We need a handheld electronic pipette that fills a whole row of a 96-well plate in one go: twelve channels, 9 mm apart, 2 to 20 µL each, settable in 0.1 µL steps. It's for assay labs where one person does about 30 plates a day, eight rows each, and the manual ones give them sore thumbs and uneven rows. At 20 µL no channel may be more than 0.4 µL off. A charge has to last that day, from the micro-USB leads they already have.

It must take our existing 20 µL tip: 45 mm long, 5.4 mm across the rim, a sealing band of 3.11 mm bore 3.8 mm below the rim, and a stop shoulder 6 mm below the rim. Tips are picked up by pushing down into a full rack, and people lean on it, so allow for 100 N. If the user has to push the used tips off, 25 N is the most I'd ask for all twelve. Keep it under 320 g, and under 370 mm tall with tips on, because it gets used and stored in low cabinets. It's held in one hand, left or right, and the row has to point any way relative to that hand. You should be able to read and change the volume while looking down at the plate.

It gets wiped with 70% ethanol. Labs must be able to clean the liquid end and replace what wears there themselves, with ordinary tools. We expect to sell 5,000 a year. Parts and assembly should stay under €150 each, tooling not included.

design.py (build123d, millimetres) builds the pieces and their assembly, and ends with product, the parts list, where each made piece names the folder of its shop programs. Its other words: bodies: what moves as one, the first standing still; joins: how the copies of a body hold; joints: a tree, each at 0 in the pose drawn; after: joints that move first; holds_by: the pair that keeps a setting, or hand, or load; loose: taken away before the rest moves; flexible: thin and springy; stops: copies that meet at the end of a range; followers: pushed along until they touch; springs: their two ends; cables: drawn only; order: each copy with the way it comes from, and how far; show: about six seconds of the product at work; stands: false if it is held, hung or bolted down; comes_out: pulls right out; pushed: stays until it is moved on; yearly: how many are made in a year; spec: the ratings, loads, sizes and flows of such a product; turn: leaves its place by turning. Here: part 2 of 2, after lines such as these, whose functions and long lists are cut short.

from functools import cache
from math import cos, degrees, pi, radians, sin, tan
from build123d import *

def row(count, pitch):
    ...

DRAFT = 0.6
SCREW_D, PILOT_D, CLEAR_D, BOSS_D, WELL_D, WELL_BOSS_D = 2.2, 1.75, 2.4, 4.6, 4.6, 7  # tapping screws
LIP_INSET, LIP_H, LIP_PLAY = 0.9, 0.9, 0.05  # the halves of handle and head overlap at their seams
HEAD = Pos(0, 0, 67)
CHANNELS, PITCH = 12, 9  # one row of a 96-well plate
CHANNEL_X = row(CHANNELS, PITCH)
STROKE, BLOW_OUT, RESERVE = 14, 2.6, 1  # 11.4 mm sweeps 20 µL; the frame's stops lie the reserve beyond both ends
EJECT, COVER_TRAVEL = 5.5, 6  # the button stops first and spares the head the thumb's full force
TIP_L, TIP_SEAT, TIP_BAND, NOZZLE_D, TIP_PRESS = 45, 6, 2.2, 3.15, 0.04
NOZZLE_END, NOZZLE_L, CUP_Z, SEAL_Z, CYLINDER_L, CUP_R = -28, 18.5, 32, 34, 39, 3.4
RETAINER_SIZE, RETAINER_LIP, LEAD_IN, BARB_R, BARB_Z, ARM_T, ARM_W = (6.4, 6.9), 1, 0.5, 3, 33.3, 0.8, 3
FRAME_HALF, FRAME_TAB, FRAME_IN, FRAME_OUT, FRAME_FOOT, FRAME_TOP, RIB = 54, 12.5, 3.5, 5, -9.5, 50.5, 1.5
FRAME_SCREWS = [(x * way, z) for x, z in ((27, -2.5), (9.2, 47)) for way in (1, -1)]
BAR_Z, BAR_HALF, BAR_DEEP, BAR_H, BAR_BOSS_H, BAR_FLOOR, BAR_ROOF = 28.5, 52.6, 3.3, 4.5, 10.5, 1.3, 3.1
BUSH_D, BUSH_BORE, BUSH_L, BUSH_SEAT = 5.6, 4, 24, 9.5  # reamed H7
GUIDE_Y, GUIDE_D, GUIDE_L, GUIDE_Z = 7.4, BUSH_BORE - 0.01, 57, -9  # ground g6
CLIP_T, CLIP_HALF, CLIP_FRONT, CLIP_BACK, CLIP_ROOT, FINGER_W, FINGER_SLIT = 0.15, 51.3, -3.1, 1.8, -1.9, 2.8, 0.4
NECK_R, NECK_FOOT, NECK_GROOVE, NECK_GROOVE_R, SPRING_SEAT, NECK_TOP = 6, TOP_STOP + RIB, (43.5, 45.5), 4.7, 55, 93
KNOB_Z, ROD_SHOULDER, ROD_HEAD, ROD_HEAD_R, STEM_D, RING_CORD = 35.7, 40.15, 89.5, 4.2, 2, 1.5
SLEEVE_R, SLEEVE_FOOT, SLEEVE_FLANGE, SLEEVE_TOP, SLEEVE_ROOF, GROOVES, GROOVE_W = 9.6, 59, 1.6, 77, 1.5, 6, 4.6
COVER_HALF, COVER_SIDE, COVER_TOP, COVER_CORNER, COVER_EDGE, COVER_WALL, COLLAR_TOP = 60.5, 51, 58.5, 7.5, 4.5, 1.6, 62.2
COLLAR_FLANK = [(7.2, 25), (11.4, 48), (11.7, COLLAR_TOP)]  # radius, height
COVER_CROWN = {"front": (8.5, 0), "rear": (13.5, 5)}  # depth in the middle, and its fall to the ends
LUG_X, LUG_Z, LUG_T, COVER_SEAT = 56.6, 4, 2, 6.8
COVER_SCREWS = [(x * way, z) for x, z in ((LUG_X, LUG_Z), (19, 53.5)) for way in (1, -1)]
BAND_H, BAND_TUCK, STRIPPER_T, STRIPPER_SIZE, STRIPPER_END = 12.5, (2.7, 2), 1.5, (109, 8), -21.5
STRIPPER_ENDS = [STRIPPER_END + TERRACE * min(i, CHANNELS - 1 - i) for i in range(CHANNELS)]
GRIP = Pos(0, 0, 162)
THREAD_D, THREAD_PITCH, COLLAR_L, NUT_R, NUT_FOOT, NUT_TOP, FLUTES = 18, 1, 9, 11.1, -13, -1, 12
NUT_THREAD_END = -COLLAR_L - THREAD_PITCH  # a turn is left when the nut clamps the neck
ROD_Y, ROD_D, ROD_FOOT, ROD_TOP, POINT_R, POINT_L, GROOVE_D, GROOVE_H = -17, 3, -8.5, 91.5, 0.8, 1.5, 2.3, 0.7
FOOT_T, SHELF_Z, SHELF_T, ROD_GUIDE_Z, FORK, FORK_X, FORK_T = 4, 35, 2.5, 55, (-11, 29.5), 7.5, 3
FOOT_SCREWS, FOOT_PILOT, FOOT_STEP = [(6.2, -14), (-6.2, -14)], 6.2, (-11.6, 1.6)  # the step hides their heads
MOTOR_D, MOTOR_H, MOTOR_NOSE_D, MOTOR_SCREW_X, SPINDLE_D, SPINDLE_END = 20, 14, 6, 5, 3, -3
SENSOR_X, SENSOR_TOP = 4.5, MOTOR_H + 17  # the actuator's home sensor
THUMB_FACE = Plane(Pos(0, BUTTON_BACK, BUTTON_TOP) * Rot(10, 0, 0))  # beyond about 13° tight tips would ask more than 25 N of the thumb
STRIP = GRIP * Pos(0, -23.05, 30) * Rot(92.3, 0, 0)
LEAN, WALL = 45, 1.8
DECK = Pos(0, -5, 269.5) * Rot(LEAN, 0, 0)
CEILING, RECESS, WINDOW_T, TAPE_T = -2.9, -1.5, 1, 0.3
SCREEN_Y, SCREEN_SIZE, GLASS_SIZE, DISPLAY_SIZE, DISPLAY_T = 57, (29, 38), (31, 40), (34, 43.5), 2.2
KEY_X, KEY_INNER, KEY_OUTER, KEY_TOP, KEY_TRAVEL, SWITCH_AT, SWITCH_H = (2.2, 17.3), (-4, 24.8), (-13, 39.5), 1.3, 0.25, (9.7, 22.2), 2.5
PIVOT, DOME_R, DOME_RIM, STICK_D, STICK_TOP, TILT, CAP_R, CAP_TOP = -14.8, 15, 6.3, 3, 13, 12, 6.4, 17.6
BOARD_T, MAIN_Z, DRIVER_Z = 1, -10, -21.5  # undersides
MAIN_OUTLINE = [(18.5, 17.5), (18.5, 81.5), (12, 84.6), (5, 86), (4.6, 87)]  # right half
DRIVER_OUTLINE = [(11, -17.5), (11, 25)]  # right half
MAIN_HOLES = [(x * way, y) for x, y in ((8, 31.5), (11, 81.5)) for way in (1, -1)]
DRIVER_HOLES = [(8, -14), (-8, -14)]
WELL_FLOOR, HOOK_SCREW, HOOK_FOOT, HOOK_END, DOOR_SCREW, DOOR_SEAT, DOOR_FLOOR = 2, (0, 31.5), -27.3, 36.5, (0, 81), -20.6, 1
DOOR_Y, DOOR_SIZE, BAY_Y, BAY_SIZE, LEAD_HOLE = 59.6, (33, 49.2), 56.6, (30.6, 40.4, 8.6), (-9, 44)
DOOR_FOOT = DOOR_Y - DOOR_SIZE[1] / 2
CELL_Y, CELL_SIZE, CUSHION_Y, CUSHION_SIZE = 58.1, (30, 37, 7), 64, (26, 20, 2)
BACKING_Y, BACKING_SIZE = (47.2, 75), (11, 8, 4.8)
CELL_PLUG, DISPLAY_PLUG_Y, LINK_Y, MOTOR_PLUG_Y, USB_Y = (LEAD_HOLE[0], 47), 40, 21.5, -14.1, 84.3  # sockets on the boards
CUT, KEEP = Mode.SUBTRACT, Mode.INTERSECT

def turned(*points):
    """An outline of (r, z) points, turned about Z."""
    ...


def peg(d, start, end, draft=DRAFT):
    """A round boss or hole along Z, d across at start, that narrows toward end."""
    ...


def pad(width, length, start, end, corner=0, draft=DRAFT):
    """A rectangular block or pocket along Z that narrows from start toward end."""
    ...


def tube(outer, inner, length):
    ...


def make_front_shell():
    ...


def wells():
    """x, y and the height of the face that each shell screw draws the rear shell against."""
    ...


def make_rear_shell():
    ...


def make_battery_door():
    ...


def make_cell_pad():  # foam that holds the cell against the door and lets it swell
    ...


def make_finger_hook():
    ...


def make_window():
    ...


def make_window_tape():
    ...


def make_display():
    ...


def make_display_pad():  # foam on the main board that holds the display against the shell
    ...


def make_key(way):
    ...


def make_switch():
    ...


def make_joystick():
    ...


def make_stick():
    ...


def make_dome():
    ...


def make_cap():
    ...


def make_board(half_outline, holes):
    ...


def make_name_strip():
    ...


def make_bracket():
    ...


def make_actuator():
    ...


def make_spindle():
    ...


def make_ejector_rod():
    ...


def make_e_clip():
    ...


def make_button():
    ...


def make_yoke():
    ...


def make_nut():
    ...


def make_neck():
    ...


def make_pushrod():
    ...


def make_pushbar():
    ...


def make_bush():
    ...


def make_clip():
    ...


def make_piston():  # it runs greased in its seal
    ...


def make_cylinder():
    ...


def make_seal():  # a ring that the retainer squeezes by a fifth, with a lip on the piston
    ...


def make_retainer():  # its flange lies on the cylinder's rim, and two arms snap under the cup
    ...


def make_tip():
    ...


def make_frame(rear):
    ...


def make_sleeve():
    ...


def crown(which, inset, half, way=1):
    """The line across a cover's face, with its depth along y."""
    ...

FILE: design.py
def cover_outline(inset):
    half, side = COVER_HALF - inset, COVER_SIDE - inset
    with BuildSketch() as outline:
        with BuildLine():
            top = ThreePointArc((half, side), (0, COVER_TOP - inset), (-half, side))
            Polyline(top @ 1, (-half, -20), (half, -20), top @ 0)
        make_face()
        fillet(outline.vertices().group_by(Axis.Y)[-1], COVER_CORNER - inset)
    return outline.sketch


def cover_lip(play=0):  # the front cover's lip or, with play, its rebate in the rear cover
    with BuildPart() as lip:
        with BuildSketch():
            add(cover_outline(LIP_INSET - play))
            add(cover_outline(COVER_WALL + 2 * play), mode=CUT)
            Rectangle(26 - 4 * play, 200, mode=CUT)
            with Locations((0, 2 * LUG_Z - 2 * play)):
                Rectangle(200, 50, align=(Align.CENTER, Align.MAX), mode=CUT)
        extrude(amount=LIP_H + 2 * play if play else -LIP_H)
    return lip.part


@cache
def cover_body(which, inset=0):
    """A cover as a solid, with its height along y and its depth along z; it runs on past its open lower edge."""
    with BuildPart() as collar:  # it runs out down the face
        with BuildSketch():
            with BuildLine():
                flank = Spline([(r - inset, height) for r, height in COLLAR_FLANK])
                Polyline(flank @ 1, (0, COLLAR_TOP), (0, COLLAR_FLANK[0][1]), flank @ 0)
            make_face()
        revolve(axis=Axis.Y, revolution_arc=-180)
    with BuildPart() as body:
        add(cover_outline(inset))
        extrude(amount=15, taper=1)
        with BuildSketch(Plane.XZ):
            with BuildLine():
                add(face := crown(which, inset, COVER_HALF + 0.5))
                Polyline(face @ 1, (-COVER_HALF - 0.5, -1), (COVER_HALF + 0.5, -1), face @ 0)
            make_face()
        extrude(amount=70, both=True, mode=KEEP)
        fillet(body.faces().sort_by(Axis.Z)[-1].edges().filter_by(lambda e: e.center().Y > -15), COVER_EDGE - inset)
        add(collar.part)
        if not inset:
            fillet(body.edges(Select.NEW).filter_by(lambda e: e.center().Z > 0.5), 3)
    return body.part


def make_cover(which):
    rear, stop, flange = which == "rear", FRAME_TOP + COVER_TRAVEL, SLEEVE_FOOT + SLEEVE_FLANGE
    with BuildPart() as room:
        add(cover_body(which, COVER_WALL))
        with Locations(Rot(-90, 0, 0)):
            add(peg(23, stop, COLLAR_TOP + 1, 0), mode=CUT)
        for x, y in COVER_SCREWS:
            lower = y == LUG_Z
            with Locations(Pos(x, y) * Rot(0, 0, (0 if x > 0 else 180) if lower else 90)):
                with Locations((2, 0)):
                    add(pad(BOSS_D + 4, BOSS_D, LUG_T * (rear and lower), 15, 2.2, -DRAFT), mode=CUT)
                    if rear:
                        add(pad(WELL_BOSS_D + 4, WELL_BOSS_D, COVER_SEAT - 1.6, 15, 3.4, -DRAFT), mode=CUT)
    with BuildPart() as teeth:  # the collar reaches into the sleeve's grooves and keys it
        with Locations(*(Rot(0, turn, 0) * Pos(0, (flange + 0.1 + COLLAR_TOP) / 2) for turn in row(GROOVES // 2, 360 / GROOVES))):
            add(pad(GROOVE_W - 0.2, COLLAR_TOP - flange - 0.1, SLEEVE_R - 0.85, SLEEVE_R + 0.5, draft=0))
        with Locations((5.1, flange), (-5.1, flange)):  # the outer teeth pass the ribs as the cover goes on
            Box(4, 6, 30, mode=CUT)
    with BuildPart() as cover:
        add(cover_body(which))
        add(room.part, mode=CUT)
        split(bisect_by=Plane(Rot(-90 - DRAFT, 0, 0)))
        add(cover_lip(LIP_PLAY * rear), mode=CUT if rear else Mode.ADD)
        with Locations(Rot(-90, 0, 0)):  # a groove takes the sleeve's flange
            add(turned((0, stop - 1), (7.7, stop - 1), (7.7, SLEEVE_FOOT), (SLEEVE_R + 0.8, SLEEVE_FOOT), (SLEEVE_R + 0.8, flange + 0.1),
                       (SLEEVE_R + 0.1, flange + 0.1), (SLEEVE_R + 0.1, COLLAR_TOP + 1), (0, COLLAR_TOP + 1)), mode=CUT)
        add(teeth.part)
        with Locations(*COVER_SCREWS):
            add([peg(CLEAR_D, 0, 15, -DRAFT), peg(WELL_D, COVER_SEAT, 15, -DRAFT)] if rear else peg(PILOT_D, 0, 6.8), mode=CUT)
    return cover.part


@cache
def band_body(inset=0):
    with BuildPart() as body:
        for z, (end, face) in ((0, (0, 0)), (-BAND_H, BAND_TUCK)):
            half = COVER_HALF - end - inset
            with BuildSketch(Plane.XY.offset(z)) as outline:
                with BuildLine():
                    back, front = crown("rear", face + inset, half), crown("front", face + inset, half, -1)
                    add([back, front])
                    Line(back @ 0, front @ 0)
                    Line(back @ 1, front @ 1)
                make_face()
                fillet(outline.vertices(), COVER_EDGE - inset)
        loft()
    return body.part


def make_band():
    floor = STRIPPER_T - BAND_H
    lugs = [(way * (LUG_X - 0.05), LUG_T / 2) for way in (1, -1)]
    with BuildPart() as room:
        add(band_body(COVER_WALL))
        split(bisect_by=Plane.XY.offset(FRAME_FOOT))
        with Locations(*lugs):
            add(pad(4.4, LUG_T + 0.08, 0, -BAND_H, draft=-DRAFT), mode=CUT)
    with BuildPart() as band:
        add(band_body())
        fillet(band.edges().group_by(Axis.Z)[0], 1)
        add(room.part, mode=CUT)
        add(pad(STRIPPER_SIZE[0] + 0.2, STRIPPER_SIZE[1] + 0.2, -BAND_H, floor, 2), mode=CUT)
        add(pad(2 * CHANNEL_X[-1] + 5, 5, floor - 1, FRAME_FOOT + 1, 2), mode=CUT)
        with Locations(*lugs):  # lugs for the cover screws
            add(pad(4.4, LUG_T + 0.08, 0, LUG_Z + 2.6))
        with Locations(*(Pos(x, 0, LUG_Z) * Rot(90, 0, 0) for x in (LUG_X, -LUG_X))):
            add(peg(CLEAR_D, -3, 1, 0), mode=CUT)
    return band.part


def make_stripper():
    with BuildPart() as stripper:
        add(pad(*STRIPPER_SIZE, STRIPPER_T - BAND_H, -BAND_H, 2))
        for x, end in zip(CHANNEL_X, STRIPPER_ENDS):
            with Locations((x, 0)):
                add(peg(5.7, -BAND_H, end))
                add(peg(3.9, STRIPPER_T - BAND_H, end), mode=CUT)
    return stripper.part


def make_screw(d, length, head_d, head_h):
    return turned((0, -length), (d / 4, -length), (d / 2, d / 2 - length), (d / 2, 0), (head_d / 2, 0), (head_d / 2, head_h), (0, head_h))


SPRINGS = {  # wire, outside, active coils, free length, fitted length
    "Return spring": (0.8, 8, 17, 54, ROD_HEAD - SPRING_SEAT),
    "Cover spring": (0.9, 14.4, 7, 33, SLEEVE_TOP - SLEEVE_ROOF - FRAME_TOP),
    "Ejector spring": (0.5, 4.6, 32, 56, ROD_GUIDE_Z - 0.6 - FOOT_T)}


def make_spring(name):
    wire, outer, _, _, fitted = SPRINGS[name]
    return tube(outer, outer - 2 * wire, fitted)


FRONT, REAR, FLIP = HEAD * Rot(90, 0, 0), HEAD * Rot(0, 0, 180) * Rot(90, 0, 0), Rot(180, 0, 0)
STICK = DECK * Pos(0, 0, PIVOT)
SWITCHES = [DECK * Pos(way * SWITCH_AT[0], SWITCH_AT[1], MAIN_Z + BOARD_T) for way in (-1, 1)]

if __name__ == "__main__":
    cylinder, seal, retainer, piston, tip, switch = make_cylinder(), make_seal(), make_retainer(), make_piston(), make_tip(), make_switch()
    short, middle, long, longest = (make_screw(SCREW_D, length, 4.2, 1.8) for length in (6.5, 8, 9.5, 13))
    motor_screw, plunger, backing = make_screw(2, 5, 3.8, 2), peg(2, 1.2, SWITCH_H, 0), make_display_pad()
    assembly = Compound(children=[
        DECK * make_front_shell(),  # Front shell-1
        DECK * make_rear_shell(),  # Rear shell-1
        DECK * make_battery_door(),  # Battery door-1
        DECK * make_finger_hook(),  # Finger hook-1
        DECK * Pos(0, 0, RECESS) * make_window_tape(),  # Window tape-1
        DECK * Pos(0, 0, RECESS + TAPE_T) * make_window(),  # Window-1
        DECK * Pos(0, SCREEN_Y, CEILING) * make_display(),  # Display-1
        *[DECK * Pos(0, y, MAIN_Z + BOARD_T) * backing for y in BACKING_Y],  # Display pad
        DECK * make_key(-1),  # Left key-1
        DECK * make_key(1),  # Right key-1
        *[place * switch for place in SWITCHES],  # Key switch
        *[place * plunger for place in SWITCHES],  # Switch plunger
        DECK * Pos(0, 0, MAIN_Z) * make_board(MAIN_OUTLINE, MAIN_HOLES),  # Main board-1
        DECK * Pos(0, 0, DRIVER_Z) * make_board(DRIVER_OUTLINE, DRIVER_HOLES),  # Driver board-1
        DECK * Pos(0, CELL_Y, DOOR_SEAT) * pad(*CELL_SIZE[:2], 0, CELL_SIZE[2], 1, 0),  # Cell-1
        DECK * Pos(0, CUSHION_Y, DOOR_SEAT + BAY_SIZE[2]) * FLIP * make_cell_pad(),  # Cell pad-1
        STICK * make_joystick(),  # Joystick-1
        STICK * make_stick(),  # Stick-1
        STICK * make_dome(),  # Dome-1
        STICK * make_cap(),  # Thumb cap-1
        STRIP * make_name_strip(),  # Name strip-1
        *[DECK * Pos(x, y, z - WELL_FLOOR) * FLIP * middle for x, y, z in wells()[:4]],  # Shell screw
        *[DECK * Pos(x, y, z - WELL_FLOOR) * FLIP * long for x, y, z in wells()[4:]],  # Fork screw
        DECK * Pos(*HOOK_SCREW, HOOK_FOOT) * FLIP * middle,  # Shell screw
        DECK * Pos(*DOOR_SCREW, DOOR_SEAT - DOOR_FLOOR) * FLIP * short,  # Short screw
        *[DECK * Pos(x, y, DRIVER_Z + BOARD_T) * short for x, y in DRIVER_HOLES],  # Short screw
        GRIP * make_bracket(),  # Motor bracket-1
        *[GRIP * Pos(x, y, FOOT_STEP[1]) * FLIP * middle for x, y in FOOT_SCREWS],  # Foot screw
        GRIP * Pos(0, 0, SHELF_Z + SHELF_T) * make_actuator(),  # Actuator-1
        GRIP * Pos(0, 0, SPINDLE_END) * make_spindle(),  # Lead screw-1
        *[GRIP * Pos(x, 0, SHELF_Z) * FLIP * motor_screw for x in (MOTOR_SCREW_X, -MOTOR_SCREW_X)],  # Motor screw
        GRIP * make_button(),  # Ejector button-1
        GRIP * Pos(0, ROD_Y, ROD_FOOT) * make_ejector_rod(),  # Ejector rod-1
        GRIP * Pos(0, ROD_Y, ROD_GUIDE_Z - 0.6) * make_e_clip(),  # E-clip-1
        GRIP * Pos(0, ROD_Y, FOOT_T) * make_spring("Ejector spring"),  # Ejector spring-1
        GRIP * make_yoke(),  # Ejector yoke-1
        GRIP * make_nut(),  # Coupling nut-1
        HEAD * make_neck(),  # Neck-1
        HEAD * make_pushrod(),  # Pushrod-1
        HEAD * Pos(0, 0, SPRING_SEAT) * make_spring("Return spring"),  # Return spring-1
        HEAD * Pos(0, 0, (BAR_Z + BAR_BOSS_H + ROD_SHOULDER) / 2) * Torus((STEM_D + RING_CORD) / 2, RING_CORD / 2),  # Joint ring-1
        HEAD * Pos(0, 0, BAR_Z) * make_pushbar(),  # Pushbar-1
        HEAD * Pos(0, GUIDE_Y, BAR_Z + BUSH_SEAT - BUSH_L) * make_bush(),  # Bush-1
        HEAD * Pos(0, GUIDE_Y, GUIDE_Z) * peg(GUIDE_D, 0, GUIDE_L, 0),  # Guide shaft-1
        HEAD * Pos(0, 0, BAR_Z + BAR_ROOF - CLIP_T) * make_clip(),  # Spring clip-1
        *[HEAD * Pos(x, 0, BAR_Z + BAR_FLOOR) * piston for x in CHANNEL_X],  # Piston
        *[HEAD * Pos(x, 0, NOZZLE_END) * cylinder for x in CHANNEL_X],  # Cylinder
        *[HEAD * Pos(x, 0, NOZZLE_END + SEAL_Z) * seal for x in CHANNEL_X],  # Seal
        *[HEAD * Pos(x, 0, NOZZLE_END + CYLINDER_L) * retainer for x in CHANNEL_X],  # Retainer
        FRONT * make_frame(False),  # Front frame-1
        REAR * make_frame(True),  # Rear frame-1
        *[REAR * Pos(x, z, FRAME_OUT) * long for x, z in FRAME_SCREWS],  # Frame screw
        HEAD * make_sleeve(),  # Ejector sleeve-1
        HEAD * Pos(0, 0, FRAME_TOP) * make_spring("Cover spring"),  # Cover spring-1
        FRONT * make_cover("front"),  # Front cover-1
        REAR * make_cover("rear"),  # Rear cover-1
        *[REAR * Pos(x, z, COVER_SEAT) * longest for x, z in COVER_SCREWS],  # Cover screw
        HEAD * make_band(),  # Band-1
        HEAD * make_stripper(),  # Stripper-1
        *[HEAD * Pos(x, 0, NOZZLE_END + TIP_SEAT - TIP_L) * tip for x in CHANNEL_X],  # Tip
    ])


WHITE, BLUE, BLACK = "#eef0f3 plastic", "#32367c plastic", "black plastic"
MADE = {  # material, finish
    "Front shell": ("PC-ABS", WHITE), "Rear shell": ("PC-ABS", BLUE), "Battery door": ("PC-ABS", BLUE), "Finger hook": ("PC-ABS", BLUE),
    "Window": ("PC", "#2c3458 clear"), "Window tape": ("PET", BLACK), "Left key": ("PC-ABS", BLUE), "Right key": ("PC-ABS", BLUE),
    "Dome": ("PC-ABS", WHITE), "Thumb cap": ("PC-ABS", BLUE), "Name strip": ("ABS", "chrome"),
    "Cell pad": ("foam", "black rubber"), "Display pad": ("foam", "black rubber"),
    "Main board": ("FR4", "green plastic"), "Driver board": ("FR4", "green plastic"), "Motor bracket": ("PBT-GF30", BLACK),
    "Ejector button": ("PC-ABS", BLUE), "Ejector rod": ("stainless steel 304", "stainless steel"), "Ejector yoke": ("PC-ABS", BLUE),
    "Coupling nut": ("acetal (POM)", BLUE), "Neck": ("PEI", BLACK), "Pushrod": ("PEI", BLACK), "Pushbar": ("PEI", BLACK),
    "Bush": ("brass C360", "brass"), "Spring clip": ("stainless spring steel 301", "stainless steel"), "Piston": ("stainless steel 316", "stainless steel"),
    "Cylinder": ("PEI", "#3a3a3c plastic"), "Seal": ("rubber EPDM", "black rubber"), "Retainer": ("acetal (POM)", "#3a3a3c plastic"),
    "Front frame": ("PBT-GF30", BLACK), "Rear frame": ("PBT-GF30", BLACK), "Ejector sleeve": ("PC-ABS", BLUE),
    "Front cover": ("PC-ABS", WHITE), "Rear cover": ("PC-ABS", BLUE), "Band": ("PC-ABS", BLUE), "Stripper": ("PC-ABS", BLACK),
    **{name: ("stainless steel 304", "stainless steel") for name in SPRINGS}}
ACTUATOR = "captive linear stepper actuator, 20 mm can, 12 V 2.7 W, 35 N, 0.0127 mm a step, 18 mm stroke, Hall home sensor on its rear sleeve, front plate tapped M2 to order"
JOYSTICK = "thumb joystick, RKJXV type, two 10k potentiometers and a push switch, spring-centred"
SWITCH = "tactile switch 4.2 x 3.2 x 2.5, 2.6 N, 0.25 mm travel"
BOUGHT = {
    "Shell screw": {"bought": "TAPPING 2.2x8"}, "Short screw": {"bought": "TAPPING 2.2x6.5"}, "Frame screw": {"bought": "TAPPING 2.2x9.5"},
    "Fork screw": {"bought": "TAPPING 2.2x9.5"}, "Cover screw": {"bought": "TAPPING 2.2x13"}, "Motor screw": {"bought": "ISO4762 M2x5"},
    "E-clip": {"bought": "DIN6799 2.3"}, "Foot screw": {"bought": "TAPPING 2.2x8"},
    "Guide shaft": {"bought": "hardened and ground stainless shaft 4 g6 x 57", "finish": "stainless steel", "material": "stainless steel 440C", "grams": 5.5},
    "Joint ring": {"bought": "ORING 2x1.5"},  # squeezed by a quarter, it takes up the play of the pushrod's knob and seals nothing
    "Display": {"bought": "colour TFT display module 1.8 inch with cover glass, SPI, 3.3 V 0.15 W", "finish": "#27388c plastic", "material": "glass", "grams": 8},
    "Cell": {"bought": "lithium polymer cell 703035, 3.7 V 750 mAh, with protection circuit and thermistor", "finish": "aluminium", "grams": 15},
    "Actuator": {"bought": ACTUATOR, "finish": "zinc steel", "grams": 30,
                 "threads": [{"male": False, "d": 2, "pitch": 0.4, "from": [x, 0, 0], "to": [x, 0, 4]} for x in (MOTOR_SCREW_X, -MOTOR_SCREW_X)]},
    "Lead screw": {"bought": ACTUATOR, "finish": "stainless steel", "grams": 4},
    "Joystick": {"bought": JOYSTICK, "finish": "zinc steel", "grams": 5}, "Stick": {"bought": JOYSTICK, "finish": BLACK, "grams": 0.5},
    "Key switch": {"bought": SWITCH, "finish": "zinc steel", "grams": 0.1}, "Switch plunger": {"bought": SWITCH, "finish": BLACK, "grams": 0.01},
    # The tips are disposable ware that the pipette only holds; they stand among its bought pieces
    "Tip": {"bought": "pipette tip 20 µL, cylindrical fit", "finish": "clear", "material": "PP medical", "grams": 0.19}}


def copies(name, count):
    return [f"{name}-{i + 1}" for i in range(count)]


def spot(frame, x=0, y=0, z=0):
    return list((frame * Pos(x, y, z)).position)


def thread(male, low, high):
    return [{"male": male, "d": THREAD_D, "pitch": THREAD_PITCH, "from": [0, 0, low], "to": [0, 0, high]}]


def lead(d, colour, *passes):
    """A wire in the handle; each pass is a frame, and a point and a heading in it."""
    heading = lambda frame, way: list((frame * Pos(*way)).position - frame.position)
    return {"d": d, "finish": f"{colour} plastic", "through": [["handle", spot(frame, *point), heading(frame, way)] for frame, point, way in passes]}


def on_deck(x, run):
    return [(DECK, (x, y, z), way) for y, z, way in run]


def act(name, joint, grip, at, by, curve):
    return {"act": name, "joint": joint, "from": curve[0][0], "to": curve[-1][0], "grip": grip, "at": at, "hold": "Rear shell-1", "by": by, "curve": curve, "source": "worked"}


def put(names, way=None, travel=30):
    return {"put": [names] if isinstance(names, str) else names, **({"from": way, "travel": travel} if way else {})}


THREADS = {"Motor bracket": thread(True, -COLLAR_L, -0.1), "Coupling nut": thread(False, NUT_THREAD_END, NUT_TOP)}
ABOVE, BELOW, AHEAD, BEHIND = [0, 0, 1], [0, 0, -1], [0, -1, 0], [0, 1, 0]
OUT, IN = ([0, -way * sin(radians(LEAN)), way * cos(radians(LEAN))] for way in (1, -1))  # square to the display
DOOR_SLIDE = [0, 3 * cos(radians(LEAN)), 3 * sin(radians(LEAN))]
EASED = -30  # degrees of the nut that free the head
CELL_RUN = [(CELL_Y - CELL_SIZE[1] / 2, -17, AHEAD), (37.7, -14, ABOVE), (CELL_PLUG[1] - 2, MAIN_Z - 0.9, BEHIND)]
DISPLAY_RUN = [(SCREEN_Y - DISPLAY_SIZE[1] / 2, CEILING - 1.5, AHEAD), (28, -6.3, BELOW), (DISPLAY_PLUG_Y - 3, MAIN_Z + 1.8, BEHIND)]
LINK_RUN = [(LINK_Y + 2, MAIN_Z - 1.5, BEHIND), (27, -12.8, BELOW), (23, -14.1, AHEAD), (11.5, -15.2, BELOW), (23, -16.4, BEHIND), (27, -17.7, BELOW),
            (LINK_Y + 2, DRIVER_Z + 2.5, AHEAD)]  # folded, so that it can be plugged in with the shells apart
MOTOR_LEADS = [(x, -7, MOTOR_H) for x in row(4, 1)] + [(SENSOR_X + x, 0, SENSOR_TOP) for x in row(3, 1)]  # two coils, home sensor
SENSOR_LOOP = [(-5, 78.5, BELOW), (5, 76, BEHIND), (7.5, 73.5, BELOW), (5, 71, AHEAD)]  # slack to plug it in with the shells apart
PISTONS, CYLINDERS, SEALS, RETAINERS, TIPS = (copies(name, CHANNELS) for name in ("Piston", "Cylinder", "Seal", "Retainer", "Tip"))

product = {
    "name": "12-channel electronic pipette, 2-20 µL",
    "yearly": 5000,
    "stands": False,
    "pieces": {**{name: {"folder": name.lower().replace(" ", "_"), "material": material, "finish": finish,
                         **({"threads": THREADS[name]} if name in THREADS else {}), **({"flexible": True} if name == "Spring clip" else {})}
                  for name, (material, finish) in MADE.items()}, **BOUGHT},
    "bodies": {
        "handle": ["Front shell-1"],
        "left key": ["Left key-1", "Switch plunger-1"],  # a key only rests on its plunger, with 0.3 of play
        "right key": ["Right key-1", "Switch plunger-2"],
        "stick": ["Stick-1", "Dome-1", "Thumb cap-1"],
        "lead screw": ["Lead screw-1"],
        "ejector": ["Ejector button-1", "Ejector rod-1", "E-clip-1"],
        "yoke": ["Ejector yoke-1"],
        "nut": ["Coupling nut-1"],
        "head": ["Neck-1", "Front frame-1", "Rear frame-1", "Guide shaft-1", "Return spring-1", *copies("Frame screw", 4), *CYLINDERS, *SEALS, *RETAINERS],
        "pushbar": ["Pushbar-1", "Pushrod-1", "Joint ring-1", "Bush-1", "Spring clip-1", *PISTONS],
        "cover": ["Front cover-1", "Rear cover-1", "Ejector sleeve-1", "Cover spring-1", "Band-1", "Stripper-1", *copies("Cover screw", 4)],
        **{tip.lower(): [tip] for tip in TIPS}},
    "joins": [
        ["Window tape-1", "Front shell-1", "glue"], ["Window-1", "Window tape-1", "glue"], ["Display-1", "Window tape-1", "glue"],
        ["Name strip-1", "Front shell-1", "glue"], ["Key switch-1", "Main board-1", "solder"], ["Key switch-2", "Main board-1", "solder"],
        ["Joystick-1", "Driver board-1", "solder"], ["Dome-1", "Stick-1", "glue"],
        ["Cell pad-1", "Rear shell-1", "glue"], *([foam, "Main board-1", "glue"] for foam in copies("Display pad", 2)),
        ["Guide shaft-1", "Rear frame-1", "press"], *([*pair, "snap"] for pair in zip(RETAINERS, CYLINDERS)),
        ["Ejector button-1", "Ejector rod-1", "press"], ["Bush-1", "Pushbar-1", "press"],  # on knurls
        ["Thumb cap-1", "Dome-1", "glue"], ["Stripper-1", "Band-1", "glue"],  # solvent cement
        *([screw, "Actuator-1", "glue"] for screw in copies("Motor screw", 2))],  # thread locker
    "joints": [
        *({"name": name, "type": "slide", "on": "handle", "moves": name, "at": spot(place), "axis": IN, "range": [0, KEY_TRAVEL]}
          for name, place in zip(("left key", "right key"), SWITCHES)),
        {"name": "stick", "type": "ball", "on": "handle", "moves": "stick", "at": spot(STICK), "axis": OUT,  # it also presses in on its own switch
         "range": {"tilt": [-TILT, TILT], "lean": [-TILT, TILT], "turn": [-1, 1]}},
        {"name": "drive", "type": "slide", "on": "handle", "moves": "lead screw", "at": spot(GRIP, z=SHELF_Z), "axis": BELOW, "range": [-RESERVE, STROKE + RESERVE],
         "holds_by": ["Lead screw-1", "Actuator-1"]},
        {"name": "eject", "type": "slide", "on": "handle", "moves": "ejector", "at": spot(GRIP, y=ROD_Y, z=SHELF_Z), "axis": BELOW, "range": [0, EJECT]},
        # The yoke is guided by the rod but captive on the neck, and leaves the handle with the head
        {"name": "yoke", "type": "slide", "on": "handle", "moves": "yoke", "at": spot(GRIP, y=ROD_Y, z=ROD_FOOT), "axis": BELOW, "range": [0, EJECT], "comes_out": True},
        {"name": "nut", "type": "screw", "on": "handle", "moves": "nut", "at": spot(GRIP), "axis": ABOVE, "pitch": THREAD_PITCH,
         "range": [-360 * (COLLAR_L + NUT_TOP) / THREAD_PITCH, 0], "comes_out": True},
        # The head hangs in the nut and comes off with it, but need not turn with it
        {"name": "swivel", "type": "hinge", "on": "nut", "moves": "head", "at": spot(GRIP), "axis": ABOVE, "after": {"nut": EASED},
         "holds_by": ["Coupling nut-1", "Neck-1"]},
        {"name": "pistons", "type": "slide", "on": "head", "moves": "pushbar", "at": spot(HEAD, y=GUIDE_Y, z=BAR_Z), "axis": BELOW, "range": [-RESERVE, STROKE + RESERVE]},
        {"name": "strip", "type": "slide", "on": "head", "moves": "cover", "at": spot(HEAD, z=SLEEVE_TOP), "axis": BELOW, "range": [0, COVER_TRAVEL]},
        *({"name": tip.lower(), "type": "slide", "on": "head", "moves": tip.lower(), "at": spot(HEAD, x, 0, NOZZLE_END), "axis": BELOW, "range": [0, 10],
           "loose": True, "holds_by": [tip, cylinder]} for x, tip, cylinder in zip(CHANNEL_X, TIPS, CYLINDERS))],
    "stops": [
        {"joint": "eject", "at": 0, "between": ["E-clip-1", "Motor bracket-1"]}, {"joint": "eject", "at": EJECT, "between": ["Ejector button-1", "Motor bracket-1"]},
        *({"joint": "pistons", "at": end, "between": ["Pushbar-1", "Front frame-1"]} for end in (-RESERVE, STROKE + RESERVE)),
        {"joint": "strip", "at": 0, "between": ["Band-1", "Front frame-1"]}, {"joint": "strip", "at": COVER_TRAVEL, "between": ["Front cover-1", "Front frame-1"]}],
    "followers": [
        {"joint": "pistons", "between": ["Pushrod-1", "Lead screw-1"], "toward": -1},
        {"joint": "yoke", "between": ["Ejector yoke-1", "Ejector rod-1", "Coupling nut-1"], "toward": -1},
        {"joint": "strip", "between": ["Ejector sleeve-1", "Ejector yoke-1"], "toward": -1},
        *({"joint": tip.lower(), "between": [tip, "Stripper-1"], "pushed": True} for tip in TIPS)],
    "springs": [
        {"copy": "Return spring-1", "from": ["head", spot(HEAD, z=SPRING_SEAT)], "to": ["pushbar", spot(HEAD, z=ROD_HEAD)]},
        {"copy": "Cover spring-1", "from": ["head", spot(HEAD, z=FRAME_TOP)], "to": ["cover", spot(HEAD, z=SLEEVE_TOP - SLEEVE_ROOF)]},
        {"copy": "Ejector spring-1", "from": ["handle", spot(GRIP, 0, ROD_Y, FOOT_T)], "to": ["ejector", spot(GRIP, 0, ROD_Y, ROD_GUIDE_Z - 0.6)]}],
    "cables": [
        *(lead(0.7, colour, *on_deck(CELL_PLUG[0] + x, CELL_RUN)) for x, colour in zip(row(3, 1.2), ("yellow", "black", "red"))),
        *(lead(0.4, "orange", *on_deck(x, DISPLAY_RUN)) for x in row(8, 0.5)),  # the display's flat flexible tail
        *(lead(0.7, "grey", *on_deck(x, LINK_RUN)) for x in row(13, 1)),
        *(lead(0.7, colour, (DECK, (x, MOTOR_PLUG_Y - 2, DRIVER_Z + 2.5), AHEAD),
               *((GRIP, (x, y, z), way) for y, z, way in SENSOR_LOOP if end[2] == SENSOR_TOP), (GRIP * Pos(0, 0, SHELF_Z + SHELF_T), end, BELOW))
          for x, end, colour in zip(row(7, 1), MOTOR_LEADS, ("red", "blue", "green", "black", "orange", "white", "brown")))],
    "order": [
        put("Front shell-1"), put("Window tape-1", OUT), put("Window-1", OUT), put("Display-1", IN), put(["Left key-1", "Right key-1"], IN),
        {"group": "main", "steps": [put("Main board-1"), *(put([f"Key switch-{i}", f"Switch plunger-{i}"], OUT) for i in (1, 2)), put(copies("Display pad", 2), OUT)]},
        put("@main", IN),
        {"group": "drive", "steps": [
            put("Motor bracket-1"), put(["Actuator-1", "Lead screw-1"], ABOVE, 70),
            *({"put": [screw], "path": [[0, 0, -7], [way * 20, 0, 0]]} for screw, way in zip(copies("Motor screw", 2), (1, -1))),
            put("Ejector spring-1", AHEAD), put("Ejector rod-1", ABOVE, 75), put("E-clip-1", [-1, 0, 0], 10)]},
        put("@drive", IN, 60), put(copies("Foot screw", 2), BELOW),
        {"group": "rear", "steps": [
            put("Rear shell-1"),
            {"group": "driver", "steps": [put("Driver board-1"), put(["Joystick-1", "Stick-1"], OUT)]},
            put("@driver", OUT), put(["Short screw-2", "Short screw-3"], OUT),
            {"group": "knob", "steps": [put("Dome-1"), put("Thumb cap-1", OUT)]},
            put("@knob", OUT)]},
        put("@rear", IN, 60), put(copies("Shell screw", 4) + copies("Fork screw", 2), IN, 45),
        put("Finger hook-1", IN), put("Shell screw-5", IN), put("Cell pad-1", IN), put("Cell-1", IN),
        {"put": ["Battery door-1"], "turn": {"at": spot(DECK, 0, DOOR_FOOT, DOOR_SEAT), "axis": [-1, 0, 0], "angle": 4}, "path": [DOOR_SLIDE, [30 * v for v in IN]]},
        put("Short screw-1", IN), put("Ejector button-1", ABOVE), put("Name strip-1", AHEAD),
        {"group": "head", "steps": [
            put("Rear frame-1"),
            {"group": "bar", "steps": [put("Pushbar-1"), put("Bush-1", BELOW), put("Spring clip-1", AHEAD)]},
            put("@bar", AHEAD), put("Guide shaft-1", BELOW, 65),
            {"group": "neck", "steps": [
                put("Neck-1"), *(put(name, BELOW, 60) for name in ("Coupling nut-1", "Ejector yoke-1", "Ejector sleeve-1", "Cover spring-1")),
                put("Return spring-1", ABOVE, 45), put("Pushrod-1", ABOVE, 65), put("Joint ring-1", BELOW, 10)]},
            put("@neck", AHEAD),
            {"group": "channels", "steps": [put(CYLINDERS), put(SEALS, ABOVE), put(RETAINERS, ABOVE), put(PISTONS, ABOVE)]},
            put("@channels", AHEAD), put("Front frame-1", AHEAD), put(copies("Frame screw", 4), BEHIND),
            {"group": "band", "steps": [put("Band-1"), put("Stripper-1", BELOW)]},
            put("@band", BELOW, 40), put("Rear cover-1", BEHIND), put("Front cover-1", AHEAD), put(copies("Cover screw", 4), BEHIND)]},
        put("@head", BELOW), put(TIPS, BELOW, 10)],
    "show": [
        {"move": {"left key": KEY_TRAVEL}, "seconds": 0.3}, {"light": True, "seconds": 0.2}, {"move": {"left key": 0, "drive": STROKE - BLOW_OUT}, "seconds": 0.8},
        {"move": {"stick.tilt": -TILT, "drive": 0}, "seconds": 1.2}, {"move": {"stick.tilt": TILT, "drive": STROKE}, "seconds": 1.4},
        {"move": {"stick.tilt": 0, "drive": STROKE - BLOW_OUT}, "seconds": 0.6}, {"move": {"eject": EJECT, "yoke": EJECT, "strip": EJECT}, "seconds": 1},
        {"move": {"eject": 0, "yoke": 0, "strip": 0, **{tip.lower(): 10 for tip in TIPS}}, "seconds": 0.6}],
    "spec": {
        "size": [121, None, 329], "grams": 275, "volts": 3.7, "watts": 3.3,
        "mates": [["Cylinder-1", "pitch 9"]], "wetted": TIPS, "meets": ["water", "ethanol"], "range_c": [4, 40],
        "flows": [{"of": "air", "bar": 0.05, "in": spot(HEAD, CHANNEL_X[0], 0, NOZZLE_END + NOZZLE_L), "out": [CHANNEL_X[0], 0, 1], "bore": 0.4}],
        "work": [{"drive": "drive", "by": "motor", "out": "pistons", "travel": STROKE, "newtons": 4, "rated": 35},
                 {"drive": "eject", "by": "finger", "out": "strip", "travel": EJECT, "newtons": 14}],
        "loads": [{"on": "Rear frame-1", "newtons": 120, "way": ABOVE, "at": spot(HEAD, 0, 2.5, NOZZLE_END + CYLINDER_L + RETAINER_LIP)},
                  {"on": "Cylinder-1", "newtons": 10, "way": ABOVE, "at": spot(HEAD, CHANNEL_X[0], 0, NOZZLE_END)}, {"joint": "eject", "newtons": 21}],
        "acts": [
            {"act": "lift", "mate": "bench", "grip": "Front shell-1", "at": spot(GRIP, 14.9, -5, 50), "curve": [[0, 2.7], [50, 2.7]], "source": "worked"},
            act("tip on", "tip-6", "Tip-6", spot(HEAD, CHANNEL_X[5] + 2.5, 0, NOZZLE_END), [["Tip-6", "Cylinder-6"]], [[10, 0], [0.6, 0], [0.05, 3.8], [0, 5]]),
            act("key press", "left key", "Left key-1", spot(DECK, -SWITCH_AT[0], SWITCH_AT[1], KEY_TOP), ["snap dome of the bought switch"],
                [[0, 0.5], [0.15, 2.6], [0.22, 1.5], [KEY_TRAVEL, 3]]),
            act("tilt the stick to draw up or dispense", "stick.tilt", "Thumb cap-1", spot(STICK, 0, 5, CAP_TOP), ["centring spring of the bought joystick"],
                [[0, 0.6], [TILT - 1, 1.2], [TILT, 2]]),
            act("tip eject", "eject", "Ejector button-1", spot(GRIP * Location(THUMB_FACE), 0, -6), ["Ejector spring-1", "Cover spring-1", *map(list, zip(TIPS, CYLINDERS))],
                [[0, 4.1], [0.5, 4.4], [0.55, 12], [0.8, 15.8], [2, 16.5], [2.6, 5.6], [EJECT, 7.3]]),
            act("ease the nut", "nut", "Coupling nut-1", spot(GRIP, NUT_R - 0.3, 0, -4.3), [["Coupling nut-1", "Neck-1"]], [[0, 200], [-15, 15], [EASED, 10]]),
            act("turn the head", "swivel", "Front cover-1", spot(HEAD, 50, -COVER_CROWN["front"][0], 30), [["Neck-1", "Coupling nut-1"], ["Ejector sleeve-1", "Ejector yoke-1"]],
                [[0, 0.7], [5, 0.6], [90, 0.6]]),
            act("tighten the nut", "nut", "Coupling nut-1", spot(GRIP, NUT_R - 0.3, 0, -4.3), [["Coupling nut-1", "Neck-1"]], [[EASED, 10], [-15, 15], [0, 300]])]},
}
